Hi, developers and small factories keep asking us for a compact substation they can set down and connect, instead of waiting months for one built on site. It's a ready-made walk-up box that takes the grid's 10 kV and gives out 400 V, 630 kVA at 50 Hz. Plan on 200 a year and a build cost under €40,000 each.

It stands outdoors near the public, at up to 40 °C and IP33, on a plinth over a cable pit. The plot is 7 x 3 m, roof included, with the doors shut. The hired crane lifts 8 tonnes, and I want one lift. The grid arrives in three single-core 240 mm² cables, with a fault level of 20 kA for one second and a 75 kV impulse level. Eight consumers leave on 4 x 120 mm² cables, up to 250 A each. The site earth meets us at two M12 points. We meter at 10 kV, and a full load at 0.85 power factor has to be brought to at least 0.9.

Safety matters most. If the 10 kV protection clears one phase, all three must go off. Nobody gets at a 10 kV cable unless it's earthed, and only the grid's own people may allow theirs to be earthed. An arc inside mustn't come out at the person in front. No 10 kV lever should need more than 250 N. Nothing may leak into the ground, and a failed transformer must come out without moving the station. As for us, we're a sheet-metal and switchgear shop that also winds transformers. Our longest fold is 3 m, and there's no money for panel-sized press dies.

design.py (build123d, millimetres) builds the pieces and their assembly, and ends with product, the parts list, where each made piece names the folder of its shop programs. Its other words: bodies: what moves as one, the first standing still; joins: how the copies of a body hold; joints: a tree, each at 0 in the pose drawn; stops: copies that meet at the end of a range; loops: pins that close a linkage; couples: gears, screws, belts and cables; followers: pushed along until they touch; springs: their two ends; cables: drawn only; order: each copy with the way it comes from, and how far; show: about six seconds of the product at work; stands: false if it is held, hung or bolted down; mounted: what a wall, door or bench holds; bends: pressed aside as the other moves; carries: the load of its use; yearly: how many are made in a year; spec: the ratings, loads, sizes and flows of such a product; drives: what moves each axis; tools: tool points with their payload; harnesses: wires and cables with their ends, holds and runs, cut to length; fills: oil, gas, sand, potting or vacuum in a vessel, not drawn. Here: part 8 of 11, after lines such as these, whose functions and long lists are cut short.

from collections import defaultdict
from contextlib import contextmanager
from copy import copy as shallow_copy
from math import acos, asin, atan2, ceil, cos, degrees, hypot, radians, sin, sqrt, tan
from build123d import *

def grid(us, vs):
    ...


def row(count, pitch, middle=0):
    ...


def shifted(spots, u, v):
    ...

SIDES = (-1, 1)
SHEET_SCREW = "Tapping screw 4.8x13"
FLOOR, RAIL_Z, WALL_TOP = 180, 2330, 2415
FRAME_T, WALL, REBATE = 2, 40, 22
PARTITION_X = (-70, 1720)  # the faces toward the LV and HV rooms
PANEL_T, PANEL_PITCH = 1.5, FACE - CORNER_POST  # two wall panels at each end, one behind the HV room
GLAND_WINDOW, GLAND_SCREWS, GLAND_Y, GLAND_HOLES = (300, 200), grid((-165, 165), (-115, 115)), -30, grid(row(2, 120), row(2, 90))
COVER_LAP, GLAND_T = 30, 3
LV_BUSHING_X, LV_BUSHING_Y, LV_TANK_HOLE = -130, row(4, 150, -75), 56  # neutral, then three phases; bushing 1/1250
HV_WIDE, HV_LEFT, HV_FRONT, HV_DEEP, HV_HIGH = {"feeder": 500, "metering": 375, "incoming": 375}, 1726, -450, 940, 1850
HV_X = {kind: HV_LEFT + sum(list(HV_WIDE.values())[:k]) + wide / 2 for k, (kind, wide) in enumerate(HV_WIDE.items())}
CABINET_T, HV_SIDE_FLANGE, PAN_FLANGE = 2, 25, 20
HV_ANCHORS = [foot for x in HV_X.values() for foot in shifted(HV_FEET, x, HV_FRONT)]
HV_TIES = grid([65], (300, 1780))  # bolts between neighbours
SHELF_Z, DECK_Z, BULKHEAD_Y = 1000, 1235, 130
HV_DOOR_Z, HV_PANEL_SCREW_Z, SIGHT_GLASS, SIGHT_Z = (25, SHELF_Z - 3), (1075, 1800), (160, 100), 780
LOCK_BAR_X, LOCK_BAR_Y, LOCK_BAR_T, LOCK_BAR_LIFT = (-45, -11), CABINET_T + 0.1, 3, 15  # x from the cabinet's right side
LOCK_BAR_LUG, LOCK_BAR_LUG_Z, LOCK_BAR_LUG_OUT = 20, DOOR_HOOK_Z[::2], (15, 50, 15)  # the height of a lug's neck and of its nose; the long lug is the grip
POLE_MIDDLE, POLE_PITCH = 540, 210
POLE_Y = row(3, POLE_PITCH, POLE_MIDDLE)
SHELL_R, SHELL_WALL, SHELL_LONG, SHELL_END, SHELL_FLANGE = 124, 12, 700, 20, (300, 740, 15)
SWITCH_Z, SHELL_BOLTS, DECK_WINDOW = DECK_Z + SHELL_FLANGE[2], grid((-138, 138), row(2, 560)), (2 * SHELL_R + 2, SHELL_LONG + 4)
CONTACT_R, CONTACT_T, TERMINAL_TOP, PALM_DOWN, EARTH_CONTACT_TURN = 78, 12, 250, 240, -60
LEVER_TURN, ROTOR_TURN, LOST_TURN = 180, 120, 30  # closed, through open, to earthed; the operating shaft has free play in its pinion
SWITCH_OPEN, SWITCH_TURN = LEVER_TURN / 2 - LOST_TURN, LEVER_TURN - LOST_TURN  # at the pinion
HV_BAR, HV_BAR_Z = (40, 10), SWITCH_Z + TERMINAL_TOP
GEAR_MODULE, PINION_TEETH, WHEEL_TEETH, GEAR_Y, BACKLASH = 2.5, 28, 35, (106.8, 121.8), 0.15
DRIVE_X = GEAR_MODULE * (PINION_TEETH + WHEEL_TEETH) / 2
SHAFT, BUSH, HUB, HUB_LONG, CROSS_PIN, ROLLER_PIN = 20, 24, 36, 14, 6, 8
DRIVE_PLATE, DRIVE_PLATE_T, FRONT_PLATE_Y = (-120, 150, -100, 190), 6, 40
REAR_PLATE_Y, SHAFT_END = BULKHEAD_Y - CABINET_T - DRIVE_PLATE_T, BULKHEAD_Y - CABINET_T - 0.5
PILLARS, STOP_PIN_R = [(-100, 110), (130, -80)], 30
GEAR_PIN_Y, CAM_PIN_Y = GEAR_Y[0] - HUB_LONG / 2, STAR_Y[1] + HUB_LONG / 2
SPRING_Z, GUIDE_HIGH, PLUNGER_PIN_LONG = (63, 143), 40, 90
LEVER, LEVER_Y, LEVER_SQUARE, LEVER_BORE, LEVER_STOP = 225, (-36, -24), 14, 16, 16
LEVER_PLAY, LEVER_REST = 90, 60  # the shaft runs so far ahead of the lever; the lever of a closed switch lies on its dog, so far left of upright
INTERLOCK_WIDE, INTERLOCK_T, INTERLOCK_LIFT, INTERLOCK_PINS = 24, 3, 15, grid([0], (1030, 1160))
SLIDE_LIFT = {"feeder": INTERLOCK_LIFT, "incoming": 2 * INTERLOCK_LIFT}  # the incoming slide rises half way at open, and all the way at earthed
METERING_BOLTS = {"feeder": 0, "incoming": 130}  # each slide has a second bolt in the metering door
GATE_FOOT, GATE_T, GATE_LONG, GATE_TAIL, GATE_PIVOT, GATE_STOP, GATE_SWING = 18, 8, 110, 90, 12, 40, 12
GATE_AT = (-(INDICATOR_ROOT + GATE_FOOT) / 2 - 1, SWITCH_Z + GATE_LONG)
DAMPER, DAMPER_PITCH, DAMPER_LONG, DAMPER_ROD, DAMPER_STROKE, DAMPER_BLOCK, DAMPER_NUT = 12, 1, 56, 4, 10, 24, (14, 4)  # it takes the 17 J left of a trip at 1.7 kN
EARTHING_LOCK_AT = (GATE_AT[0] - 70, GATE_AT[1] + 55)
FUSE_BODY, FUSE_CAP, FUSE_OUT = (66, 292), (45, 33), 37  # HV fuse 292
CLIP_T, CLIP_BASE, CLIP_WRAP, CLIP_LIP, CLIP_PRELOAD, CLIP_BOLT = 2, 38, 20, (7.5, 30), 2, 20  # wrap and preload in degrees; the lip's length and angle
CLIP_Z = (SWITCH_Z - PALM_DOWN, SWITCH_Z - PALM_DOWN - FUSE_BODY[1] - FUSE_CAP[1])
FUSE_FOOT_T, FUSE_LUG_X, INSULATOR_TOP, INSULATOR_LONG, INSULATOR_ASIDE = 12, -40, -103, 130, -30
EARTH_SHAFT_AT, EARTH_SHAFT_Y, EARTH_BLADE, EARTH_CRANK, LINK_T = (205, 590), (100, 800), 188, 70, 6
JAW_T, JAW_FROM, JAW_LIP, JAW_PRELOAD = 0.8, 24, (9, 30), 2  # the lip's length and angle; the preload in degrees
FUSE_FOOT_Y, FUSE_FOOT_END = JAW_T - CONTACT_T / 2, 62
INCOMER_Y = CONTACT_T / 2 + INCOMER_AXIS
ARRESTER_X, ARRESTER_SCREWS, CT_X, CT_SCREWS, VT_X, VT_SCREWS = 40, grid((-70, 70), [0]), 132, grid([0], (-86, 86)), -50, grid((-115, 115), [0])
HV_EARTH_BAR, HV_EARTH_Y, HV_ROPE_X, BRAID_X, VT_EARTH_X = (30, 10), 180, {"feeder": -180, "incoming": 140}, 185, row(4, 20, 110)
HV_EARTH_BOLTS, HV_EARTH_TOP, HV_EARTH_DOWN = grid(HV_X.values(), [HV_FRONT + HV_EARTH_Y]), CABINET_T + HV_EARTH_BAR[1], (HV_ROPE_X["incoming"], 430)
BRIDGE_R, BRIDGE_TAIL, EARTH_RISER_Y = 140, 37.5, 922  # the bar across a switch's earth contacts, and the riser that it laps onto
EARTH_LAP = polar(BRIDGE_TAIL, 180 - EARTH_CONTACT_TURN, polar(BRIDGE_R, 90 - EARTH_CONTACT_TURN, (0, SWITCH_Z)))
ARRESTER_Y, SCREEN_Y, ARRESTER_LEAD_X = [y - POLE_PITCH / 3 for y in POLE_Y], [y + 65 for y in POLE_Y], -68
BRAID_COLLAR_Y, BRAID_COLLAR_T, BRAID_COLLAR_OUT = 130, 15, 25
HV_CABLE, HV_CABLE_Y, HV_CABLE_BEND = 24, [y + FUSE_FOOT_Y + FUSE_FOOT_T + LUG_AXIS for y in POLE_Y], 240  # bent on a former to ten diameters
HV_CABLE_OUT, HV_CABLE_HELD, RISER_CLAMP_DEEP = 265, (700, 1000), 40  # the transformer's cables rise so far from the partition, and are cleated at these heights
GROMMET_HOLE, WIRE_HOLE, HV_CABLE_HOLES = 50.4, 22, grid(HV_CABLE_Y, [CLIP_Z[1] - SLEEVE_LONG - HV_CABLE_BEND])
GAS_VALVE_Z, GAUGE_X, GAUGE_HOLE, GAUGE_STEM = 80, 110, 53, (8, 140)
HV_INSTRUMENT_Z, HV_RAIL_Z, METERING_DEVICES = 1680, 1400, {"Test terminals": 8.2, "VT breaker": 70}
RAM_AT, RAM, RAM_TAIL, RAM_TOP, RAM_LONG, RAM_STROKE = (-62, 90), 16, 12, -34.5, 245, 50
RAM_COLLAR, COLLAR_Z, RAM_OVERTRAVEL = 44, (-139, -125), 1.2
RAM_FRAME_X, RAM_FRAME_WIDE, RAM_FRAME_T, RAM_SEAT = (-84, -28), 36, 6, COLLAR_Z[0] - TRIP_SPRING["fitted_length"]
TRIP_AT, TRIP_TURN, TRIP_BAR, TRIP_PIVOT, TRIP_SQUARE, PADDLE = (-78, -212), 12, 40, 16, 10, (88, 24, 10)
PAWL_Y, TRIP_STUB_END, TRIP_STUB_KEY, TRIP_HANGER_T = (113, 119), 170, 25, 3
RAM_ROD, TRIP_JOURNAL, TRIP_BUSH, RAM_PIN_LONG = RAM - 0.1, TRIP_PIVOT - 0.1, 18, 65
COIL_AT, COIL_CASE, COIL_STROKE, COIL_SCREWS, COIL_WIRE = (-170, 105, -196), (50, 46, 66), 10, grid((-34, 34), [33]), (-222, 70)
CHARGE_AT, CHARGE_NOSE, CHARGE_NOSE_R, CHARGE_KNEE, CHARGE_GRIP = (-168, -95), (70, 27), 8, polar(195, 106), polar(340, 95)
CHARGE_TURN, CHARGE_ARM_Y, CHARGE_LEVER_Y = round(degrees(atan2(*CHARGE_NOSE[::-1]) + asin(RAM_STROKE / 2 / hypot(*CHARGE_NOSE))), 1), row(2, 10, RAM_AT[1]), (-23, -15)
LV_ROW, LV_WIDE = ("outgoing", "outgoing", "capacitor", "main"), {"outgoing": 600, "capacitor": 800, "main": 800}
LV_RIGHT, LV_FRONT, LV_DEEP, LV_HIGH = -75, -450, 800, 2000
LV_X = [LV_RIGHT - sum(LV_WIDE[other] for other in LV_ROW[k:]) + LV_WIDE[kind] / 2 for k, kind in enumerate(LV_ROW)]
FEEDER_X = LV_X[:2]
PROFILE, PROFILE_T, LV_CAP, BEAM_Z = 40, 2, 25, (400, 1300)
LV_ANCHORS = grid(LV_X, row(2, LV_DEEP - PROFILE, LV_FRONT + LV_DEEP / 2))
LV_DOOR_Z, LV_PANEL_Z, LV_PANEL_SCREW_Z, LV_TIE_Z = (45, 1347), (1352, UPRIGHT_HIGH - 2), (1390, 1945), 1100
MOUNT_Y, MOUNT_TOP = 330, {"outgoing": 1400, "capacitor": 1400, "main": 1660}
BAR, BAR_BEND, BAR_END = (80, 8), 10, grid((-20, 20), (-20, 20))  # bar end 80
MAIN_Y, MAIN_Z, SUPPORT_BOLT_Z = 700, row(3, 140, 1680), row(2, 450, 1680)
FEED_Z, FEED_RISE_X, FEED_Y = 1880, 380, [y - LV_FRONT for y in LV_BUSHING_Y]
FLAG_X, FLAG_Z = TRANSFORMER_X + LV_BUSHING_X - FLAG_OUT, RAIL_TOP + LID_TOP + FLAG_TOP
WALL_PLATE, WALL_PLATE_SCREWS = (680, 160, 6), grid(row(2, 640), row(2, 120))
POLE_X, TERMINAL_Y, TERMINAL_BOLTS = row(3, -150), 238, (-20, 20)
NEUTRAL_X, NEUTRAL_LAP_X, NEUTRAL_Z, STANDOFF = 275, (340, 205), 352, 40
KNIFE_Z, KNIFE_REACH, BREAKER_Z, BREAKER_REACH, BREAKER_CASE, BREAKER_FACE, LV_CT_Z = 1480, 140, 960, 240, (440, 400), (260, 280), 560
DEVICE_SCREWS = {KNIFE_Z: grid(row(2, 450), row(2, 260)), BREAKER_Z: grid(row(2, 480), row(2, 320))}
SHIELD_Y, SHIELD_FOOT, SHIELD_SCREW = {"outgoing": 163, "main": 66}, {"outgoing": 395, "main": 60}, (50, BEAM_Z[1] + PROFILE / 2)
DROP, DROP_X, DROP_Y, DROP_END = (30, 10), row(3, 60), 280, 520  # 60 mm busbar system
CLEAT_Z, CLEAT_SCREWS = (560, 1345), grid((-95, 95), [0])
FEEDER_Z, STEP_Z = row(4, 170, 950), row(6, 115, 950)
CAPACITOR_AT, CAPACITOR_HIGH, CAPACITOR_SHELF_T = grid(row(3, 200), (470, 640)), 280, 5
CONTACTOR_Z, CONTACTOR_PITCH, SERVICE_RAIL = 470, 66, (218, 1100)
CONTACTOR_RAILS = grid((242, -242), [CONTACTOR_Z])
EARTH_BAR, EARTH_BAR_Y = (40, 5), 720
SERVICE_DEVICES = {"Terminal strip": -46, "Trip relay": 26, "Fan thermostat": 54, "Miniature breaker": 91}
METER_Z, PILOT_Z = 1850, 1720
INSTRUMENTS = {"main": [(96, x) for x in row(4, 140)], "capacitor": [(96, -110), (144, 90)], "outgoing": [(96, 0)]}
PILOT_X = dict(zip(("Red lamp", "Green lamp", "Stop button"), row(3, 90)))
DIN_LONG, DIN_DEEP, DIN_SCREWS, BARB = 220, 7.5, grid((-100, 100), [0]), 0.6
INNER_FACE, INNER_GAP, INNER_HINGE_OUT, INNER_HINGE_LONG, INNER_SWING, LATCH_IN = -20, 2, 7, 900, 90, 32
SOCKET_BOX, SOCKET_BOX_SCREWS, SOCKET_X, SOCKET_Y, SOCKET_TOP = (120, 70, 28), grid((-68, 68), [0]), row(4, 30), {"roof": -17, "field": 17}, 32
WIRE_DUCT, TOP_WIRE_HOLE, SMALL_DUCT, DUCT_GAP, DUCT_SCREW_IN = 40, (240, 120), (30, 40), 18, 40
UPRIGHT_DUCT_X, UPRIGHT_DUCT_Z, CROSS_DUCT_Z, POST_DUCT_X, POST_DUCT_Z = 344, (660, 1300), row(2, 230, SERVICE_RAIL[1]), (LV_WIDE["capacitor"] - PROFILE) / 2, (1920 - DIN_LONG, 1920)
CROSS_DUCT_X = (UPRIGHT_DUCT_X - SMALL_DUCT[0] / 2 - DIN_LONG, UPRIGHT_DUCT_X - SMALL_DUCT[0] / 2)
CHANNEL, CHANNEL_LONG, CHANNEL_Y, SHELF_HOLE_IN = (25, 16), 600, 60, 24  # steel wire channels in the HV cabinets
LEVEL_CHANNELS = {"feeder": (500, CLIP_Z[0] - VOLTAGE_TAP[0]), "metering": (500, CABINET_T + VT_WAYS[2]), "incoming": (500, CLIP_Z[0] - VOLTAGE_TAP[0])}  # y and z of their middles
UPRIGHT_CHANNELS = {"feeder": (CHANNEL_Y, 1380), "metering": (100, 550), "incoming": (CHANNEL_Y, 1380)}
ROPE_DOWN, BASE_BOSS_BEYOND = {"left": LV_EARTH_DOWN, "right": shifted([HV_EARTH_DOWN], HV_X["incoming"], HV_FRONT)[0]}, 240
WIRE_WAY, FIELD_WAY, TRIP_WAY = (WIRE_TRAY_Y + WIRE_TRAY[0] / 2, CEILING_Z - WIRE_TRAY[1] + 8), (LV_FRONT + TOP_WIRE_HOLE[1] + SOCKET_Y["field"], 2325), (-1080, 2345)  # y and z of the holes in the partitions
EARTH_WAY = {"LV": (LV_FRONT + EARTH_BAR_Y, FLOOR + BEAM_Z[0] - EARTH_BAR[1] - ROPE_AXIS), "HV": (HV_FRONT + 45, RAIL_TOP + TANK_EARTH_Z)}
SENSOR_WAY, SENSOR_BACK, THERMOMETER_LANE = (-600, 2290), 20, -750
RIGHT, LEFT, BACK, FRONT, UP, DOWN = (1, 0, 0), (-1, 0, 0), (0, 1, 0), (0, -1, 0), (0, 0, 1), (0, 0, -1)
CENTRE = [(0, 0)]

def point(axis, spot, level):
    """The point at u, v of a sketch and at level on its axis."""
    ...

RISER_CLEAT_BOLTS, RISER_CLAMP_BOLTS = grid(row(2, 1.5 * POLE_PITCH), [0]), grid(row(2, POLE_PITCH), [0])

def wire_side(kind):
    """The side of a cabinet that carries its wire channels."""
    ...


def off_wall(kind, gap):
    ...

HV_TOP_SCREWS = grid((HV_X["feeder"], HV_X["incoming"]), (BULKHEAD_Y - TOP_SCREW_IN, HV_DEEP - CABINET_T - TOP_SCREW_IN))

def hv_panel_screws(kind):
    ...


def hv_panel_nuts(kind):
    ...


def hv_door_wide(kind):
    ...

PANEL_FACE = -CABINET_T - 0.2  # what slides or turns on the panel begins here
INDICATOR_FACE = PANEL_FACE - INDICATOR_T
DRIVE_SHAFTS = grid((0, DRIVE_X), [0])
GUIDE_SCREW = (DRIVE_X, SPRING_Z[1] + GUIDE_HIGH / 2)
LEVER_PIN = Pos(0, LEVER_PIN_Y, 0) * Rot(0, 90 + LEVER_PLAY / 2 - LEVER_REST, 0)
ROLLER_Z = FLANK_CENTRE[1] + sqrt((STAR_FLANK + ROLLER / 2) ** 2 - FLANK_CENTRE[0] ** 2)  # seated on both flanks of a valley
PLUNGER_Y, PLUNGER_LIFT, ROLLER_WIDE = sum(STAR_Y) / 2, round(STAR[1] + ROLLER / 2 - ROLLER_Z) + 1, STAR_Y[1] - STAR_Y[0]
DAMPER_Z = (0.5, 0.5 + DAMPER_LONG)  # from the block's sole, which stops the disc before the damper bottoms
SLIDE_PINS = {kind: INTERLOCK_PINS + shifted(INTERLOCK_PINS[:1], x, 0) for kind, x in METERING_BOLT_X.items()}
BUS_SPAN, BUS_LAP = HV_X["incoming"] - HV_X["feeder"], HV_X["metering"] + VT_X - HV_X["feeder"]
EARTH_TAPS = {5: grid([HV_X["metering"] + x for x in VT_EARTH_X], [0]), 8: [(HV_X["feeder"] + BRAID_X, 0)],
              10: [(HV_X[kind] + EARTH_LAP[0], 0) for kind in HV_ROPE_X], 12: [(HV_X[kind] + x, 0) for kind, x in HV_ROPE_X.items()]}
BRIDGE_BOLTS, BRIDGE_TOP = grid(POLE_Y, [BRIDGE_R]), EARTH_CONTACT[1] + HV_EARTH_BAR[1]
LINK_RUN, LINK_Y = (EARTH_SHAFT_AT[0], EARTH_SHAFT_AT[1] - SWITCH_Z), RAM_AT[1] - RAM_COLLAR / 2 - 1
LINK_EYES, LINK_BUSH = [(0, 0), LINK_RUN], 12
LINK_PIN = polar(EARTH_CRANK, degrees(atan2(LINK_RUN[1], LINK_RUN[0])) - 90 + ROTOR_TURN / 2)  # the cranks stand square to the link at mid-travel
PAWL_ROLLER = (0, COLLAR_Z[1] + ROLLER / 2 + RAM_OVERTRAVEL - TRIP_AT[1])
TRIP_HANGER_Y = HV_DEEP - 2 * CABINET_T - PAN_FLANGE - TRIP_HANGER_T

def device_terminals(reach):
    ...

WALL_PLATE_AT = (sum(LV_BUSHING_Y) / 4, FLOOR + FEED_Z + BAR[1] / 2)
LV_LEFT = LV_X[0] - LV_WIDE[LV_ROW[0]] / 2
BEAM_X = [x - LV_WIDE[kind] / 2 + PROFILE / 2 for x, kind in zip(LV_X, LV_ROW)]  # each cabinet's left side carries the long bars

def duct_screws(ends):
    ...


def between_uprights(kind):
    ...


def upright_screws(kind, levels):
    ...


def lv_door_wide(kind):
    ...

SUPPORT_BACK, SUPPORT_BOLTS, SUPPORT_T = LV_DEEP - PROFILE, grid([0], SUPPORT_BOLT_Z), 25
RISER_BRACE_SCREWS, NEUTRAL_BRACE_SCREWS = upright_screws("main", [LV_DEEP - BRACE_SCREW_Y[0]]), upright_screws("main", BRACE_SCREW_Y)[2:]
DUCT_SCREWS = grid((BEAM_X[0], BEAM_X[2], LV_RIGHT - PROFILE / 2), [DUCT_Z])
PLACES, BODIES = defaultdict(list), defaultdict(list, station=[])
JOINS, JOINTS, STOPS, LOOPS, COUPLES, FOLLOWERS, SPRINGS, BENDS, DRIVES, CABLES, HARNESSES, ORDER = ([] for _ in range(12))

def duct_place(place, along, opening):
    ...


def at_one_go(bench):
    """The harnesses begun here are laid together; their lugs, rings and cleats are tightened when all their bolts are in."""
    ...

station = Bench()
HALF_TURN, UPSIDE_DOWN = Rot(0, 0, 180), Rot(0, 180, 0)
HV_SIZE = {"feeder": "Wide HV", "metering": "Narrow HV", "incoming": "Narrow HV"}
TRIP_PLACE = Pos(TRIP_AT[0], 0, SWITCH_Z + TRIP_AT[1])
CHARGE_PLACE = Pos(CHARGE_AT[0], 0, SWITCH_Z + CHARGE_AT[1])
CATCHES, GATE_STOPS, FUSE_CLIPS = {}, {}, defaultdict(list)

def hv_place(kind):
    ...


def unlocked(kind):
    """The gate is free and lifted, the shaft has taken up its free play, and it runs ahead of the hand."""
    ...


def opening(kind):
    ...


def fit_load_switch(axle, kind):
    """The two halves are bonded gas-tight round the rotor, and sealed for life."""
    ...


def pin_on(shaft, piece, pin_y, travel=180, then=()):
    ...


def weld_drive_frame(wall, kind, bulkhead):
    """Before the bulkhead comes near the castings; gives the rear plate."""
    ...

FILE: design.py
def fit_drive(axle, kind, plate):
    switch, rotor, plunger, lever = (f"{kind} {part}" for part in ("switch", "rotor", "plunger", "lever"))
    on_rotor, on_shaft, on_plunger = axle.at(body=rotor), axle.at(Pos(DRIVE_X, 0, 0), lever), axle.at(Pos(DRIVE_X, PLUNGER_Y, 0), plunger)
    axle.step([axle.copy("Drive bush", Pos(x, REAR_PLATE_Y, 0), press=plate) for x, _ in DRIVE_SHAFTS], FRONT, 180)
    fork = on_plunger.aside(plunger)
    stem = fork.put("Plunger")
    spring = fork.put("Drive spring", Pos(0, 0, SPRING_Z[0]), UP, 150)
    axle.fit(fork, DOWN, GUIDE_HIGH + 6)
    roller = on_plunger.put("Cam roller", Pos(0, 0, ROLLER_Z), DOWN, 40)
    on_plunger.put(f"Dowel 8x{PLUNGER_PIN_LONG}", Pos(0, SHAFT_END - PLUNGER_Y, ROLLER_Z) * Rot(90, 0, 0), FRONT, press=stem)
    wheel = pin_on(on_rotor, "Drive wheel", GEAR_PIN_Y)
    stop = on_rotor.put("Dowel 8x20", Pos(-STOP_PIN_R, GEAR_Y[0], 0) * Rot(-90, 0, 0), FRONT, press=wheel)
    train = on_shaft.aside(f"{kind} operating shaft")
    shaft = train.put("Operating shaft")
    cam = train.put("Star cam", way=BACK)
    _, driver = (train.put("Dowel 6x36", Pos(0, y, -HUB / 2), press=seat) for y, seat in ((CAM_PIN_Y, cam), (GEAR_PIN_Y, shaft)))
    pinion = train.put("Drive pinion", way=BACK, body=switch)
    axle.fit(train, FRONT, 180, aside={name: [0, 0, PLUNGER_LIFT] for name in BODIES[plunger] if name != spring})
    if kind == "feeder":
        fit_ram(axle.at(Pos(*RAM_AT)), "Ram frame-1")
        fit_trip_coil(axle.at(Pos(*COIL_AT)))
        charger = axle.aside("charging shaft", Pos(*point("Y", CHARGE_AT, 0)), "charging lever")
        charger.put("Charging arm", way=BACK, weld=charger.put("Charging shaft"))
        axle.fit(charger, FRONT, 180, turn={"at": charger.spot(0, 0, 0), "axis": BACK, "angle": 25})
        fit_earthing_link(axle, on_rotor)
    front = axle.put("Drive front plate", Pos(0, FRONT_PLATE_Y, 0), FRONT)
    axle.step([axle.copy("Drive bush", Pos(x, FRONT_PLATE_Y, 0), press=front) for x, _ in DRIVE_SHAFTS], FRONT, 100)
    axle.fasten("Flange bolt M8x16", PILLARS, FRONT_PLATE_Y, FRONT)
    axle.put("Lever stop", Pos(*point("Y", GUIDE_SCREW, 0)), FRONT)
    axle.joint(switch, "hinge", (DRIVE_X, REAR_PLATE_Y, 0), FRONT, (0, SWITCH_TURN), holds_by=[roller, cam], after=unlocked(kind))  # only the way from open to earthed needs the gate
    axle.at(body=switch).joint(lever, "hinge", (DRIVE_X, GEAR_Y[0], 0), FRONT, (0, LOST_TURN), holds_by=[roller, cam])
    STOPS.extend({"joint": lever, "at": at, "between": [driver, pinion]} for at in (0, LOST_TURN))
    axle.joint(rotor, "hinge", (0, REAR_PLATE_Y, 0), BACK)
    axle.joint(plunger, "slide", (DRIVE_X, PLUNGER_Y, SPRING_Z[1]), UP, (0, PLUNGER_LIFT))
    COUPLES.append({"follows": rotor, "drive": switch, "ratio": PINION_TEETH / WHEEL_TEETH, "between": [wheel, pinion]})
    FOLLOWERS.append({"joint": plunger, "between": [roller, cam], "toward": -1})
    SPRINGS.append({"copy": spring, "from": [plunger, on_plunger.spot(0, 0, SPRING_Z[0])], "to": ["station", on_plunger.spot(0, 0, SPRING_Z[1])]})
    STOPS.extend({"joint": switch, "at": at, "between": [stop, plate]} for at in (0, SWITCH_TURN))


def fit_trip_bar(pivot):
    bar = pivot.aside("trip bar casting", body="fuse trip")
    bar.cast("Trip bar", [bar.copy("Trip stub")])
    pivot.fit(bar, FRONT, 30)
    pivot.joint(bar.body, "hinge", (0, BULKHEAD_Y, 0), FRONT, (0, TRIP_TURN))


def fit_pawl(pivot, bulkhead):
    pawl = pivot.aside("trip pawl", body="fuse trip")
    lever = pawl.put("Trip pawl")
    pawl.put("Cam roller", Pos(*point("Y", PAWL_ROLLER, PAWL_Y[0] - ROLLER_WIDE / 2 - 0.1)), FRONT)
    pawl.fasten("Rivet 8x18.2", [PAWL_ROLLER], PAWL_Y[1], BACK)
    pivot.fit(pawl, FRONT, 30)
    STOPS.append({"joint": pawl.body, "at": 0, "between": [lever, bulkhead]})


def fit_ram(seat, frame):
    spring, on_ram = seat.put("Trip spring", Pos(0, 0, RAM_SEAT), FRONT, 180), seat.at(body="trip ram")
    collar = on_ram.put("Ram collar", way=FRONT, travel=180)
    rod = on_ram.put("Trip ram", travel=RAM_LONG)
    on_ram.put(f"Dowel 8x{RAM_PIN_LONG}", Pos(RAM_COLLAR / 2 - 1, 0, sum(COLLAR_Z) / 2) * Rot(0, -90, 0), LEFT, 45, then=[(0, -100, 0)], press=collar)
    seat.joint(on_ram.body, "slide", (0, 0, RAM_SEAT), UP, (0, RAM_STROKE), after={"feeder lever": LOST_TURN, "feeder switch": SWITCH_OPEN, "fuse trip": TRIP_TURN})
    SPRINGS.append({"copy": spring, "from": ["station", seat.spot(0, 0, RAM_SEAT)], "to": [on_ram.body, seat.spot(0, 0, COLLAR_Z[0])]})
    STOPS.extend({"joint": joint, "at": at, "between": [piece, frame]} for joint, at, piece in ((on_ram.body, 0, rod), (on_ram.body, RAM_STROKE, collar), ("fuse trip", TRIP_TURN, "Trip pawl-1")))


def fit_trip_coil(seat):
    unit = [seat.copy("Trip coil"), seat.copy("Trip coil plunger", body="trip coil")]
    seat.step(unit, FRONT, 180)
    seat.fasten(SHEET_SCREW, COIL_SCREWS, COIL_CASE[1] / 2 - 2, FRONT, 180)
    seat.joint("trip coil", "slide", (0, 0, 0), DOWN, (0, COIL_STROKE), after={"fuse trip": TRIP_TURN})
    STOPS.extend({"joint": "trip coil", "at": at, "between": unit} for at in (0, COIL_STROKE))
    DRIVES.append({"joint": "trip coil", "by": unit, "rated": 80, "peak": 120, "speed": 400, "brake": False})


def fit_earthing_link(axle, on_rotor):
    far = shifted([LINK_PIN], *LINK_RUN)[0]
    on_earth = axle.at(Pos(*point("Y", LINK_RUN, 0)), "earthing switch")
    pin_on(on_rotor, "Rotor crank", CAM_PIN_Y)
    pin_on(on_earth, "Earthing crank", CAM_PIN_Y, 40, [(-40, 0, 0), (0, -140, 0)])
    link = axle.aside("earthing link", Pos(*point("Y", LINK_PIN, LINK_Y)), "earthing link")
    strap = link.put("Earthing link")
    link.step([link.copy("Link bush", Pos(x, 0, z), press=strap) for x, z in LINK_EYES], FRONT, 20)
    axle.fit(link, tuple(-Vector(point("Y", LINK_RUN, 0)).normalized()), 560)
    for shaft in (on_rotor, on_earth):
        shaft.fasten("Rivet 8x15", [LINK_PIN], LINK_Y - LINK_T, FRONT)
    axle.joint("earthing switch", "hinge", point("Y", LINK_RUN, EARTH_SHAFT_Y[0]), BACK)
    on_rotor.joint("earthing link", "hinge", point("Y", LINK_PIN, LINK_Y), BACK)
    LOOPS.append({"between": ["earthing link", "earthing switch"], "at": axle.spot(*point("Y", far, LINK_Y)), "axis": BACK})


def fit_earthing_switch(cabinet, side):
    shaft = cabinet.aside("earthing shaft", Pos(*point("Y", EARTH_SHAFT_AT, 0)), "earthing switch")
    bar = shaft.put("Earthing shaft")
    for y in POLE_Y:
        shaft.put("Earthing arm", Pos(0, y + FUSE_FOOT_Y, 0), BACK, 520, solder=bar)  # torch-brazed
    shaft.put("Braid collar", Pos(0, BRAID_COLLAR_Y, 0), FRONT, solder=bar)
    for y, turn, way in zip(EARTH_SHAFT_Y, (180, 0), (FRONT, BACK)):
        shaft.put("Earthing bracket", Pos(0, y, 0) * Rot(turn, 0, 0), way, body="station", weld=side)
    cabinet.fit(shaft, LEFT, 150)


def fit_fuse_holders(cabinet):
    for number, y in list(enumerate(POLE_Y, 1))[::-1]:
        pole = cabinet.at(Pos(0, y + FUSE_FOOT_Y, 0))
        arrester = cabinet.at(Pos(ARRESTER_X, ARRESTER_Y[number - 1], CABINET_T))
        arrester.put("Surge arrester", travel=30)
        arrester.fasten(SHEET_SCREW, ARRESTER_SCREWS, 4, UP, 40)
        pole.put("Post insulator", Pos(INSULATOR_TOP, INSULATOR_ASIDE, CLIP_Z[1]), RIGHT, 20)
        pole.put("Fuse foot", Pos(0, 0, CLIP_Z[1]), RIGHT, 20)
        pole.fasten("Bolt M12x25", [(INSULATOR_ASIDE, CLIP_Z[1])], INSULATOR_TOP + FUSE_FOOT_T, RIGHT)
        BENDS.append([pole.put("Earthing jaw", Pos(0, 0, CLIP_Z[1]), FRONT, 20), f"Earthing arm-{number}"])
        for z in CLIP_Z:
            FUSE_CLIPS[y].append(pole.put("Fuse clip", Pos(0, -JAW_T, z), FRONT, 20, then=[(0, 0, -80)]))
            pole.fasten("Clip bolt", [(0, z)], -JAW_T - CLIP_T, FRONT, then=[(0, 0, -80)])
    cabinet.fasten("Rope grommet", shifted([EARTH_WAY["HV"]], -HV_FRONT, -FLOOR), CABINET_T - HV_WIDE["feeder"] / 2, RIGHT, press="HV cable side-1")


def fit_fuses(cabinet):
    """As in service: through the doorway, under the earthing link and along the lane beside the fuse feet."""
    for y, clips in FUSE_CLIPS.items():
        cabinet.put("HV fuse", Pos(0, y - CONTACT_T / 2 - FUSE_OUT, sum(CLIP_Z) / 2), FRONT, 70, then=[(105, 0, 0), (0, 0, -390), (0, -y, 0)], snap=clips)


def fit_earth_bridge(cabinet):
    contacts = Pos(0, 0, SWITCH_Z) * Rot(0, EARTH_CONTACT_TURN, 0)
    cabinet.put("Earth bridge", contacts, UP, 250, then=[(0, -40, 0), (0, 0, HV_HIGH - SWITCH_Z)])
    cabinet.at(contacts).fasten("Bolt M8x25", BRIDGE_BOLTS, BRIDGE_TOP, RIGHT)
    cabinet.fasten("Flange bolt M10x20", [EARTH_LAP], EARTH_RISER_Y - HV_EARTH_BAR[1], FRONT)


def fit_damper(foot, plate):
    foot.put("Damper block", way=RIGHT, weld=plate)
    unit = [foot.copy("Damper case"), foot.copy("Damper rod", body="trip damper")]
    foot.step(unit, DOWN, 100)
    foot.fasten("Damper nut", CENTRE, DAMPER_BLOCK, UP, DAMPER_Z[1] - DAMPER_BLOCK + 1, [(0, -50, 0)])
    foot.joint("trip damper", "slide", (0, 0, 0), UP, (0, DAMPER_STROKE), holds_by="load")
    STOPS.extend({"joint": "trip damper", "at": at, "between": unit} for at in (0, DAMPER_STROKE))


def fit_gate(pivot, kind, stop):
    name = f"{kind} gate"
    pivot.joint(name, "hinge", (0, 0, 0), BACK, (0, GATE_SWING), holds_by="hand", **({"after": {"earthing lock": 90}} if kind == "incoming" else {}))
    bench = pivot.aside(name, body=name)
    plate = bench.put("Feeder gate" if kind == "feeder" else "Earthing gate")
    if kind == "feeder":
        fit_damper(bench.at(Pos(0, -GATE_FOOT / 2, -GATE_LONG)), plate)
    pivot.fit(bench, FRONT, 100)
    pivot.put("Gate screw", Pos(0, -CABINET_T - PANEL_FACE, 0), FRONT)
    STOPS.extend({"joint": name, "at": at, "between": [plate, stop]} for at in (0, GATE_SWING))


def fit_earthing_lock(seat, panel):
    """Only the grid's operator, who can make the incoming cable dead, holds its key."""
    unit = [seat.copy("Earthing lock barrel", snap=panel), seat.copy("Earthing lock cam", body="earthing lock")]
    seat.step(unit, FRONT, 50)
    seat.joint("earthing lock", "hinge", (0, 0, 0), BACK, (0, 90), holds_by=unit)


def fit_lever(on_shaft, kind):
    name = f"{kind} handle"
    arm = on_shaft.at(Rot(0, -LEVER_REST, 0), name)
    lever = arm.put("Operating lever", way=FRONT)
    pin = on_shaft.at(LEVER_PIN).put("Dowel 6x36", Pos(0, 0, -HUB / 2), UP, 45, press=BODIES[on_shaft.body][0])
    arm.put("Lever grip", Pos(0, LEVER_Y[0], LEVER), FRONT)
    on_shaft.joint(name, "hinge", (0, LEVER_Y[1], 0), FRONT, (-LEVER_PLAY, 0), holds_by="hand", after={f"{kind} lever": LOST_TURN, f"{kind} switch": SWITCH_OPEN})
    STOPS.extend({"joint": name, "at": at, "between": [lever, pin]} for at in (-LEVER_PLAY, 0))


def fit_charging_lever(pivot):
    shaft = pivot.at(body="charging lever")
    shaft.put("Charging lever", way=FRONT)
    shaft.fasten("Flange bolt M8x16", CENTRE, CHARGE_LEVER_Y[0], FRONT)
    shaft.put("Lever grip", Pos(*point("Y", CHARGE_GRIP, CHARGE_LEVER_Y[0])), FRONT)
    pivot.joint(shaft.body, "hinge", (0, RAM_AT[1], 0), BACK, (0, CHARGE_TURN), holds_by="hand")
    STOPS.extend({"joint": shaft.body, "at": at, "between": ["Charging arm-1", other]} for at, other in ((0, "HV cable side-1"), (CHARGE_TURN, f"Dowel 8x{RAM_PIN_LONG}-1")))


def fit_controls(cabinet, kind, stop):
    """Lever, position disc, gate and interlock on the panel."""
    on_rotor, on_shaft = cabinet.at(Pos(0, 0, SWITCH_Z), f"{kind} rotor"), cabinet.at(Pos(DRIVE_X, 0, SWITCH_Z), f"{kind} lever")
    name = f"{kind} interlock"
    slide = cabinet.put(f"{kind.capitalize()} interlock slide", Pos(0, PANEL_FACE, 0), UP, SLIDE_LIFT[kind], name, [(0, -50, 0)])
    pins = [cabinet.put("Shoulder screw", Pos(x, -CABINET_T, z), FRONT) for x, z in SLIDE_PINS[kind]]
    on_rotor.put("Position disc" if kind == "feeder" else "Incoming position disc", Pos(0, PANEL_FACE, 0), FRONT)
    on_rotor.fasten("Flange bolt M8x16", CENTRE, INDICATOR_FACE, FRONT)
    fit_gate(cabinet.at(Pos(*point("Y", GATE_AT, PANEL_FACE))), kind, stop)
    if kind == "feeder":
        fit_charging_lever(cabinet.at(CHARGE_PLACE))
    fit_lever(on_shaft, kind)
    cabinet.joint(name, "slide", point("Y", INTERLOCK_PINS[0], PANEL_FACE), UP, (0, SLIDE_LIFT[kind]), after={**unlocked(kind), f"{kind} switch": SWITCH_TURN}, holds_by="hand")
    STOPS.extend({"joint": name, "at": at, "between": [slide, pins[0]]} for at in (0, SLIDE_LIFT[kind]))


def fit_right_side(seat, kind, bottom, shelf, back):
    """The locking bar is hooked into the jamb first; the shelf then keeps it from rising far enough to come out."""
    name, side = f"{kind} locking bar", seat.aside(f"{kind} right side")
    jamb = side.put("HV end side" if kind == "incoming" else "HV right side", weld=[bottom, shelf, back])
    bar = side.put("Locking bar", travel=LOCK_BAR_LUG + 0.5, body=name, then=[(0, 70, 0)])
    seat.fit(side, RIGHT, 100)
    seat.joint(name, "slide", (LOCK_BAR_X[1], LOCK_BAR_Y, LOCK_BAR_LUG_Z[1]), UP, (0, LOCK_BAR_LIFT), holds_by="hand")
    STOPS.extend({"joint": name, "at": at, "between": [bar, other]} for at, other in ((0, jamb), (LOCK_BAR_LIFT, shelf)))
    return jamb


def build_hv_cabinet(cabinet, kind):
    """The sheets are spot-welded by their flanges."""
    half, own, size = HV_WIDE[kind] / 2, kind.capitalize(), HV_SIZE[kind]
    left = cabinet.put("HV cable side" if kind == "feeder" else "HV left side", Pos(-half, 0, 0))
    bottom, shelf, back = (cabinet.put(piece, place, RIGHT, weld=left) for piece, place in ((f"{own} bottom", Pos()), (f"{size} shelf", Pos(0, 0, SHELF_Z)), (f"{size} back", Pos(0, HV_DEEP - CABINET_T, 0))))
    sides = [left, fit_right_side(cabinet.at(Pos(half, 0, 0)), kind, bottom, shelf, back)]
    CATCHES[kind] = [cabinet.put("Slide catch", Pos(x, 0, SHELF_Z), DOWN, weld=shelf) for x in (METERING_BOLTS.values() if kind == "metering" else [0])]
    wall, inward = off_wall(kind, 0), (-wire_side(kind), 0, 0)
    CHANNELS[kind] = [cabinet.put("Wire channel", duct_place((wall, *middles[kind]), along, inward), inward, 50, weld=sides[kind == "metering"]) for middles, along in ((LEVEL_CHANNELS, BACK), (UPRIGHT_CHANNELS, UP))]
    cabinet.fasten("Wire grommet", [(off_wall(kind, SHELF_HOLE_IN), CHANNEL_Y)], SHELF_Z + CABINET_T, UP, press=shelf)
    if kind != "metering":
        cabinet.put("Earth riser", travel=30, then=[(0, -40, 0), (0, 0, HV_HIGH)])
    axle = cabinet.at(Pos(0, 0, SWITCH_Z))
    if kind == "feeder":
        cabinet.put("Insulator beam", Pos(INSULATOR_TOP - INSULATOR_LONG, POLE_MIDDLE + FUSE_FOOT_Y + INSULATOR_ASIDE, CLIP_Z[1]) * HALF_TURN, RIGHT, weld=left)
        fit_earthing_switch(cabinet, sides[1])
    upper = cabinet.aside(f"{kind} upper unit")
    deck = upper.put(f"{own} deck", Pos(0, 0, DECK_Z), weld=sides[kind == "metering":])
    pivot, wall = upper.at(TRIP_PLACE), upper.aside(f"{kind} bulkhead")
    bulkhead = wall.put(f"{size} bulkhead", Pos(0, BULKHEAD_Y, 0), weld=[*sides, deck])
    if kind == "feeder":
        pivot.put("Trip bar hanger", Pos(0, TRIP_HANGER_Y, 0), DOWN, weld=deck)
    if kind != "metering":
        plate = weld_drive_frame(wall, kind, bulkhead)
        upper.put("Switch seat", Pos(0, POLE_MIDDLE, DECK_Z - CABINET_T), DOWN, weld=deck)
        fit_load_switch(upper.at(Pos(0, 0, SWITCH_Z)), kind)
    else:
        wall.fasten("Wire grommet", [(0, SWITCH_Z)], BULKHEAD_Y - CABINET_T, FRONT, press=bulkhead)
    if kind == "feeder":
        fit_trip_bar(pivot)
    upper.fit(wall, FRONT, 150)
    if kind == "feeder":
        pivot.at(body="fuse trip").fasten("Pan screw M6x12", CENTRE, PAWL_Y[0], FRONT)
    cabinet.fit(upper, UP, 1000)
    if kind == "metering":
        for y in POLE_Y[::-1]:
            for piece, place, screws in (("Voltage transformer", Pos(VT_X, y, CABINET_T), VT_SCREWS), ("HV current transformer", Pos(CT_X, y, DECK_Z), CT_SCREWS)):
                cabinet.put(piece, place, UP, 30)
                cabinet.at(place).fasten(SHEET_SCREW, screws, 4, UP, 40 if screws is VT_SCREWS else HV_HIGH - DECK_Z + 20)
        cabinet.step([cabinet.copy("Dropper", Pos(VT_X, y, 0)) for y in POLE_Y], UP, 100)
    if kind == "feeder":
        fit_fuse_holders(cabinet)
    if kind == "incoming":
        GROMMETS["right"], = cabinet.fasten("Rope grommet", [HV_EARTH_DOWN], CABINET_T, UP, press=bottom)
        cabinet.fasten("Incoming grommet", shifted(grid([0], POLE_Y), 0, INCOMER_Y), CABINET_T, UP, 40, press=bottom)
        cabinet.put("Cable rail", Pos(0, POLE_MIDDLE + INCOMER_Y, CABINET_T), weld=bottom)
    if kind != "metering":
        fit_drive(axle, kind, plate)
        axle.fasten("Flange bolt M8x45", shifted(SHELL_BOLTS, 0, POLE_MIDDLE), SHELL_FLANGE[2], UP, 50)  # last, when the bushes have lined the switch up by its shaft
        fit_earth_bridge(cabinet)
    else:
        fit_din_rail(cabinet.at(Pos(0, BULKHEAD_Y - CABINET_T, HV_RAIL_Z)), METERING_DEVICES.items())
    return left

def close_hv_cabinet(cabinet, kind, jamb):
    leaf = fit_cable_door(cabinet, kind, jamb)
    BENDS.extend([catch, BODIES[leaf["name"]][0]] for catch in CATCHES[kind])
    front = cabinet.aside(f"{kind} front")
    panel = front.put(f"{kind.capitalize()} panel")
    front.fasten("Clinch nut M5", hv_panel_nuts(kind), 0, BACK, press=panel)
    if kind != "metering":
        front.fasten("Clinch nut M6", [GATE_AT], 0, BACK, press=panel)
        GATE_STOPS[kind], = front.fasten("Dowel 8x20", shifted([GATE_AT], -GATE_STOP, 0), PANEL_FACE - GATE_T, BACK, weld=panel)
    cabinet.fit(front, FRONT, 100)
    cabinet.fasten(SHEET_SCREW, hv_panel_screws(kind), -CABINET_T, FRONT)
    cabinet.put("Energy meter" if kind == "metering" else "Voltage indicator", Pos(0, -CABINET_T, HV_INSTRUMENT_Z), FRONT, snap=panel)
    if kind != "metering":
        cabinet.put("Gas gauge", Pos(GAUGE_X, -CABINET_T, HV_INSTRUMENT_Z), FRONT, 200, snap=panel)
    if kind == "incoming":
        fit_earthing_lock(cabinet.at(Pos(*point("Y", EARTHING_LOCK_AT, -CABINET_T))), panel)
    earthed = "incoming" if kind == "incoming" else "feeder"
    leaf["after"].update({**unlocked(earthed), f"{earthed} switch": SWITCH_TURN, f"{earthed} interlock": SLIDE_LIFT[earthed]})
    if kind == "metering":
        leaf["after"].update({**opening("incoming"), "incoming switch": SWITCH_OPEN, "incoming interlock": INTERLOCK_LIFT})


def fit_hv_row():
    line, jambs = station.aside("HV row"), {}
    for kind in HV_WIDE:
        cabinet = line.aside(f"{kind} cabinet", hv_place(kind))
        jambs[kind] = build_hv_cabinet(cabinet, kind)
        line.fit(cabinet, RIGHT, 400)
        if kind != "feeder":
            line.at(hv_place(kind) * Pos(-HV_WIDE[kind] / 2, 0, 0)).bolt_through("Bolt M8x16", HV_TIES, CABINET_T, -CABINET_T, RIGHT, 60)
        if kind == "metering":
            line.step([line.copy("HV busbar", hv_place("feeder") * Pos(0, y, HV_BAR_Z)) for y in POLE_Y], RIGHT, 400)
            line.put("HV earth bar", Pos(0, HV_FRONT + HV_EARTH_Y, FLOOR + CABINET_T), RIGHT, 900)
    line.step([line.copy("Feeder busbar", hv_place("feeder") * Pos(0, y, HV_BAR_Z)) for y in POLE_Y], UP, 20, then=[(-190, 0, 0), (0, 0, 400)])
    line.at(hv_place("feeder")).bolt_bars(10, grid([BUS_LAP], POLE_Y), HV_BAR_Z + 2 * HV_BAR[1], UP)
    line.at(hv_place("feeder")).bolt_bars(12, grid((0, BUS_SPAN), POLE_Y), HV_BAR_Z + HV_BAR[1], UP)
    line.fasten("Flange bolt M10x20", shifted(EARTH_TAPS[10], 0, HV_FRONT + HV_EARTH_Y), FLOOR + HV_EARTH_TOP + HV_EARTH_BAR[1], UP)
    with at_one_go(line):
        wire_arresters(line.at(hv_place("feeder")))
        wire_metering(line.at(hv_place("metering")))
        for kind in ("feeder", "incoming"):
            wire_indicator(line.at(hv_place(kind)), kind)
    top = line.at(Pos(0, HV_FRONT, FLOOR + HV_HIGH))
    cover = top.put("HV top")
    top.fasten(SHEET_SCREW, HV_TOP_SCREWS, CABINET_T, UP)
    top.put("Trip inlet", Pos(HV_X["feeder"] + COIL_WIRE[0], COIL_WIRE[1], CABINET_T) * Rot(-90, 0, 0), snap=cover)
    wire_trip_coil(line.at(hv_place("feeder")))
    station.fit(line, UP, WALL_TOP)
    station.fasten("Bolt M10x20", HV_ANCHORS, FLOOR + CABINET_T, UP, 380)
    station.fasten("Flange bolt M10x20", HV_EARTH_BOLTS, FLOOR + CABINET_T + HV_EARTH_BAR[1], UP, 380)
    return jambs


def close_hv_row(jambs):
    fit_fuses(station.at(hv_place("feeder")))
    for kind in HV_WIDE:
        close_hv_cabinet(station.at(hv_place(kind)), kind, jambs[kind])
    for kind, stop in GATE_STOPS.items():
        fit_controls(station.at(hv_place(kind)), kind, stop)


def hinge_inner_door(cabinet, name, leaf, wide, heights, jamb, after):
    """Hinged on the left; gives the door's joint."""
    pin = (-wide / 2 - INNER_HINGE_OUT, -INNER_HINGE_OUT, sum(heights) / 2)
    hinge = [cabinet.copy("Pin hinge foot", Pos(*pin), weld=jamb), cabinet.copy("Pin hinge wing", Pos(*pin), name, weld=leaf)]
    cabinet.step(hinge, FRONT, 60)
    STOPS.append({"joint": name, "at": INNER_SWING, "between": [leaf, hinge[0]]})
    return cabinet.joint(name, "hinge", pin, DOWN, (0, INNER_SWING), after=after, holds_by="hand")


def fit_cable_door(cabinet, kind, jamb):
    name, bar = f"{kind} cable door", f"{kind} locking bar"
    door = cabinet.aside(name, body=name)
    leaf = door.put(f"{HV_SIZE[kind]} cable door")
    door.put("Sight glass", Pos(0, INNER_FACE + CABINET_T, SIGHT_Z), BACK, glue=leaf)
    cabinet.fit(door, FRONT, 100, aside={BODIES[bar][0]: [0, 0, LOCK_BAR_LIFT]})
    return hinge_inner_door(cabinet, name, leaf, hv_door_wide(kind), HV_DOOR_Z, jamb, {bar: LOCK_BAR_LIFT})


def fit_inner_door(cabinet, name, piece, wide, heights, jamb):
    latch, spindle = name + " latch", (wide / 2 - LATCH_IN, INNER_FACE, sum(heights) / 2)
    door = cabinet.aside(name, body=name)
    leaf = door.put(piece)
    unit = [door.put("Latch barrel", Pos(*spindle), FRONT, 50, snap=leaf), door.put("Latch tongue", Pos(*spindle), BACK, body=latch)]
    cabinet.fit(door, LEFT, 20, then=[(0, -100, 0)], turn={"at": cabinet.spot(wide / 2, CABINET_T, 0), "axis": UP, "angle": 4})  # the tongue is hooked in first
    joint = hinge_inner_door(cabinet, name, leaf, wide, heights, jamb, {latch: 90})
    door.joint(latch, "hinge", spindle, BACK, (0, 90), holds_by=unit)
    return joint


def fit_din_rail(seat, devices):
    rail = seat.put("DIN rail", way=FRONT, travel=150)
    seat.fasten(SHEET_SCREW, DIN_SCREWS, -1, FRONT, 150)
    for piece, x in devices:
        seat.put(piece, Pos(x, -DIN_DEEP, 0), FRONT, 150, snap=rail)


def fit_duct(cabinet, piece, place, along, opening, ends):
    seat = cabinet.at(duct_place(place, along, opening))
    seat.put(piece, way=BACK)
    seat.fasten(SHEET_SCREW, grid([0], duct_screws(ends)), PANEL_T, BACK, 60)


def snap_on_bars(cabinet, k, piece, levels):
    devices = [cabinet.copy(piece, Pos(0, DROP_Y, z), snap=[f"Drop bar {phase}-{k + 1}" for phase in "ABC"]) for z in levels]
    cabinet.step(devices, FRONT, 100)
    return devices


def lv_place(k):
    return Pos(LV_X[k], LV_FRONT, FLOOR)


def build_lv_frame(cabinet, kind, first):
    """Welded; gives the upright on which the door hangs."""
    half, size, jambs, beams = LV_WIDE[kind] / 2, "Narrow LV" if kind == "outgoing" else "Wide LV", [], []
    ends = row(2, LV_DEEP - PROFILE, LV_DEEP / 2)
    for side in SIDES:
        jambs += [cabinet.put("LV upright", Pos(side * half, y, 0) * Rot(0, 0, 90 + 90 * side)) for y in ends]
        beams += [cabinet.put("LV side beam", Pos(side * (half - PROFILE / 2), LV_DEEP / 2, z) * Rot(0, 0, 90 - 90 * side), (side, 0, 0), weld=jambs[-2:]) for z in BEAM_Z]
    for k, y in enumerate(ends):
        cabinet.put(f"{size} foot beam", Pos(0, y, 0), DOWN, weld=jambs[k::2])
    cabinet.put(f"{kind.capitalize()} mounting plate", Pos(0, MOUNT_Y, 0), UP, LV_HIGH, weld=beams)
    top = cabinet.put(f"{size} top", Pos(0, 0, LV_HIGH), weld=jambs)
    support = cabinet.at(Pos(PROFILE / 2 - half, 0, 0))
    for piece, y in (("Nut M8", FEED_Y[0]), ("Bolt M8x16", EARTH_BAR_Y)):
        support.fasten(piece, [(0, y)], BEAM_Z[0] + PROFILE_T, UP, 18, weld=beams[0])  # no spanner reaches into the beam later
    if first:
        cabinet.put("LV end sheet", Pos(-half, 0, 0), LEFT, weld=jambs[:2])
    if kind == "capacitor":
        shelf = cabinet.at(Pos(0, 0, BEAM_Z[0] + PROFILE))
        shelf.put("Capacitor shelf", weld=beams[::2])
        shelf.step([shelf.copy("Capacitor", Pos(x, y, CAPACITOR_SHELF_T)) for x, y in CAPACITOR_AT], UP, 30)
        for x, z in CONTACTOR_RAILS:
            fit_din_rail(cabinet.at(Pos(x, MOUNT_Y, z)), grid(["Contactor"], row(3, CONTACTOR_PITCH * x / abs(x))))
        fit_din_rail(cabinet.at(Pos(*point("Y", SERVICE_RAIL, MOUNT_Y))), SERVICE_DEVICES.items())
        fit_duct(cabinet, "Long duct", (UPRIGHT_DUCT_X, MOUNT_Y, 0), UP, FRONT, UPRIGHT_DUCT_Z)
        for z in CROSS_DUCT_Z:
            fit_duct(cabinet, "Short duct", (0, MOUNT_Y, z), RIGHT, FRONT, CROSS_DUCT_X)
        fit_duct(cabinet, "Short duct", (POST_DUCT_X, PROFILE, POST_DUCT_Z[0] - CROSS_DUCT_X[0]), UP, BACK, CROSS_DUCT_X)
        cabinet.fasten("Grommet", [TOP_WIRE_HOLE], LV_HIGH, UP, press=top)
    support.put("Main bar support", way=FRONT)
    support.fasten("Bolt M8x25", SUPPORT_BOLTS, SUPPORT_BACK + PROFILE_T, BACK, then=[(60, 0, 0)])
    support.put("Neutral standoff", Pos(0, FEED_Y[0], BEAM_Z[0]), DOWN)
    if kind == "main":
        for piece, z in (("Knife switch", KNIFE_Z), ("Air breaker", BREAKER_Z)):
            cabinet.put(piece, Pos(0, 0, z), FRONT)
            cabinet.fasten("Bolt M8x16", shifted(DEVICE_SCREWS[z], 0, z), MOUNT_Y + CABINET_T, BACK)
        box = cabinet.at(Pos(*TOP_WIRE_HOLE, LV_HIGH))
        box.put("Socket box")
        box.fasten(SHEET_SCREW, SOCKET_BOX_SCREWS, 4, UP)
    return jambs[0]


def fit_lv_bars(line):
    main = line.at(lv_place(-1))
    for phase, x in zip("ABC", POLE_X):
        main.put(f"Switch bar {phase}", Pos(x, 0, 0), FRONT, 700)
        main.put("Breaker bar", Pos(x, 0, 0), FRONT)
        bar = main.aside(f"riser {phase}", Pos(x, 0, 0))
        bar.put(f"Riser {phase}")
        window = bar.at(Pos(0, TERMINAL_Y - BAR[1] / 2, LV_CT_Z))
        window.put("LV current transformer", travel=250)
        window.fasten("Pan screw M5x35", CENTRE, BAR[1] / 2 + 35, BACK)
        main.fit(bar, DOWN, LV_HIGH)
    main.bolt_bars(12, shifted(device_terminals(KNIFE_REACH), 0, KNIFE_Z) + shifted(device_terminals(BREAKER_REACH), 0, BREAKER_Z), TERMINAL_Y - BAR[1], FRONT)
    along = line.at(Pos(0, LV_FRONT, FLOOR))
    along.step([along.copy("Main bar", Pos(0, MAIN_Y, z)) for z in MAIN_Z], RIGHT, LV_RIGHT - LV_LEFT)
    for lap in zip(POLE_X, MAIN_Z[::-1]):
        main.bolt_lap(lap, MAIN_Y + BAR[1], BACK)
    standoffs = grid(BEAM_X, FEED_Y[:1])
    main.put("Neutral drop", Pos(0, FEED_Y[0], 0), LEFT, 25, then=[(0, -250, 0)])
    along.put("Neutral bar", Pos(0, FEED_Y[0], NEUTRAL_Z), DOWN)
    along.fasten("Bolt M8x16", standoffs, NEUTRAL_Z, DOWN)
    main.bolt_lap((NEUTRAL_LAP_X[1], FEED_Y[0]), NEUTRAL_Z, DOWN)
    for piece, screws, z in (*[("Riser brace", RISER_BRACE_SCREWS, z) for z in BEAM_Z], ("Neutral brace", NEUTRAL_BRACE_SCREWS, BEAM_Z[1])):
        main.put(piece, Pos(0, 0, z + PROFILE), BACK, 30 if piece == "Riser brace" else 82, then=[(0, 0, 40)])
        main.fasten("Tapping screw 4.8x38", screws, z + PROFILE + SUPPORT_T, UP)
    along.step([along.copy("Neutral terminal", Pos(x, FEED_Y[0], NEUTRAL_Z)) for x in FEEDER_X], DOWN, 100)
    along.bolt_bars(12, grid(FEEDER_X, FEED_Y[:1]), NEUTRAL_Z + BAR[1], UP)
    along.put("Earth bar", Pos(0, EARTH_BAR_Y, BEAM_Z[0]), DOWN)
    along.fasten("Nut M8", grid(BEAM_X, [EARTH_BAR_Y]), BEAM_Z[0] - EARTH_BAR[1], DOWN)


def fit_drop_bars(cabinet, k):
    """After the wires, some of which pass behind them."""
    drops = cabinet.aside(f"LV cabinet {k + 1} drop bars")
    drops.put("Drop bar cleat", Pos(0, 0, CLEAT_Z[1]))
    for phase, x in zip("ABC", DROP_X):
        drops.put(f"Drop bar {phase}", Pos(x, 0, 0), UP, 900)
    drops.put("Drop bar cleat", Pos(0, 0, CLEAT_Z[0]), DOWN)
    cabinet.fit(drops, FRONT, LV_DEEP)
    cabinet.fasten(SHEET_SCREW, [screw for z in CLEAT_Z for screw in shifted(CLEAT_SCREWS, 0, z)], MOUNT_Y + CABINET_T, BACK)
    cabinet.bolt_bars(10, list(zip(DROP_X, MAIN_Z[::-1])), MAIN_Y + BAR[1], BACK, MAIN_Y - DROP[1])


def fit_lv_row():
    line, jambs = station.aside("LV row"), []
    for k, kind in enumerate(LV_ROW):
        cabinet = line.aside(f"LV cabinet {k + 1}", lv_place(k))
        jambs.append(build_lv_frame(cabinet, kind, not k))
        line.fit(cabinet, RIGHT, 100)
        if k:
            line.at(lv_place(k) * Pos(-LV_WIDE[kind] / 2, 0, 0)).bolt_through("Bolt M8x16", grid(row(2, LV_DEEP - PROFILE, LV_DEEP / 2), [LV_TIE_Z]), PROFILE_T, -PROFILE_T, RIGHT, 70)
    along = line.at(Pos(0, LV_FRONT, FLOOR))
    along.put("Wire duct", way=RIGHT, travel=LV_RIGHT - LV_LEFT)
    along.fasten(SHEET_SCREW, DUCT_SCREWS, PROFILE + PANEL_T, BACK, 60, [(0, 0, -100)])
    fit_lv_bars(line)
    with at_one_go(line):
        earth_neutral(line)
        wire_controls(line)
        wire_capacitors(line.at(lv_place(2)))
    for k in range(len(LV_ROW) - 1):
        fit_drop_bars(line.at(lv_place(k)), k)
    station.fit(line, UP, WALL_TOP)
    station.fasten("Bolt M10x20", LV_ANCHORS, FLOOR + PROFILE_T, UP, 70)
    wall = station.at(Pos(PARTITION_X[0] + FRAME_T, *WALL_PLATE_AT))
    wall.put("Bar wall plate", way=RIGHT)
    wall.fasten(SHEET_SCREW, WALL_PLATE_SCREWS, WALL_PLATE[2], RIGHT)
    for phase, x, y in zip("NABC", (NEUTRAL_LAP_X[0], *POLE_X), LV_BUSHING_Y):
        feed = station.aside(f"feed {phase}", Pos(0, y, 0))
        feed.put("Flexible link", Pos(FLAG_X, 0, FLAG_Z), RIGHT, solder=feed.put(f"Feed bar {phase}"))  # torch-brazed
        station.fit(feed, RIGHT, 700)
        station.bolt_lap((LV_X[-1] + x, y), FLOOR + FEED_Z + BAR[1], UP, [(-75, 0, 0)], [(0, -90, 0), (-80, 0, 0)] if phase == "N" else [(-85, 0, 0), (0, 0, -60), (0, -800, 0)])
    return jambs


def close_lv_row(jambs):
    for k, kind in enumerate(LV_ROW):
        close_lv_cabinet(station.at(lv_place(k)), k, kind, jambs[k])


def close_lv_cabinet(cabinet, k, kind, jamb):
    own = kind.capitalize()
    if kind == "outgoing":
        lay_feeder_cables(cabinet, k, snap_on_bars(cabinet, k, "Feeder breaker", FEEDER_Z))
    if kind == "capacitor":
        snap_on_bars(cabinet, k, "Step fuse switch", STEP_Z)
    cabinet.put(("Narrow" if kind == "outgoing" else "Wide") + " LV back", Pos(0, LV_DEEP, 0), UP, 25, then=[(0, 100, 0)])
    cabinet.fasten(SHEET_SCREW, upright_screws(kind, LV_PANEL_SCREW_Z[1:]), LV_DEEP + PANEL_T, BACK)
    if kind in SHIELD_Y:
        cabinet.put(f"{own} shield", way=FRONT, travel=200)
        for x, way in zip(between_uprights(kind), (RIGHT, LEFT)):
            cabinet.fasten(SHEET_SCREW, [SHIELD_SCREW], x + way[0] * PANEL_T, way, then=[(0, -150, 0)])
    leaf = fit_inner_door(cabinet, f"LV cabinet door {k + 1}", f"{own} cabinet door", lv_door_wide(kind), LV_DOOR_Z, jamb)
    if kind == "capacitor":  # it swings out as far as the outer leaves
        leaf["after"].update({"front LV handle": 90, "front LV right door": 90, "front LV left door": 90})
    panel = cabinet.put(f"{own} panel", way=FRONT)
    cabinet.fasten(SHEET_SCREW, upright_screws(kind, LV_PANEL_SCREW_Z), -CABINET_T, FRONT)
    devices = [("Panel meter" if size == 96 else "Capacitor controller", x, METER_Z) for size, x in INSTRUMENTS[kind]] + [(lamp, x, PILOT_Z) for lamp, x in PILOT_X.items() if kind == "main"]
    cabinet.step([cabinet.copy(piece, Pos(x, -CABINET_T, z), snap=panel) for piece, x, z in devices], FRONT, 100)
    if kind == "main":
        handle = cabinet.put("Knife switch handle", Pos(0, 0, KNIFE_Z), FRONT, 200, body="knife switch")
        cabinet.joint("knife switch", "hinge", (0, 160, KNIFE_Z), FRONT, (0, 90), holds_by=["Knife switch-1", handle])


# ======================================================================== Wiring

GROMMETS, BOSSES, STUDS, CHANNELS = {}, {}, {}, {}
SOCKET_BOX_AT = (LV_X[-1] + TOP_WIRE_HOLE[0], LV_FRONT + TOP_WIRE_HOLE[1], FLOOR + LV_HIGH)


def fit_grommets():
    lv_face, hv_face = PARTITION_X[0] + FRAME_T, PARTITION_X[1] - FRAME_T
    station.fasten("Grommet", [WIRE_WAY], lv_face, RIGHT, press="LV partition-1")
    GROMMETS["LV"], GROMMETS["field"] = station.fasten("Rope grommet", [EARTH_WAY["LV"], FIELD_WAY], lv_face, RIGHT, press="LV partition-1")
    station.put("Air sensor", Pos(lv_face, *SENSOR_WAY) * Rot(0, 0, 90), RIGHT, snap="LV partition-1")
    station.fasten("Grommet", [*shifted(HV_CABLE_HOLES, HV_FRONT, FLOOR), WIRE_WAY], hv_face, LEFT, press="HV partition-1")
    GROMMETS["HV"], = station.fasten("Rope grommet", [EARTH_WAY["HV"]], hv_face, LEFT, press="HV partition-1")
    station.fasten("Wire grommet", [TRIP_WAY], hv_face, LEFT, press="HV partition-1")
    GROMMETS["left"], = station.fasten("Rope grommet", [ROPE_DOWN["left"]], FLOOR, UP, press="LV floor-1")
    for z in HV_CABLE_HELD:
        wall = station.at(Pos(hv_face, HV_FRONT + HV_CABLE_Y[1], z))
        wall.put("Riser cleat", way=LEFT)
        wall.fasten("Bolt M8x25", RISER_CLEAT_BOLTS, FRAME_T, RIGHT)
    glands = [hole for x in FEEDER_X for hole in shifted(GLAND_HOLES, x, GLAND_Y)]
    station.fasten("Cable gland", glands, FLOOR + GLAND_T, UP)
    station.fasten("Gland nut", glands, FLOOR, DOWN, 15)
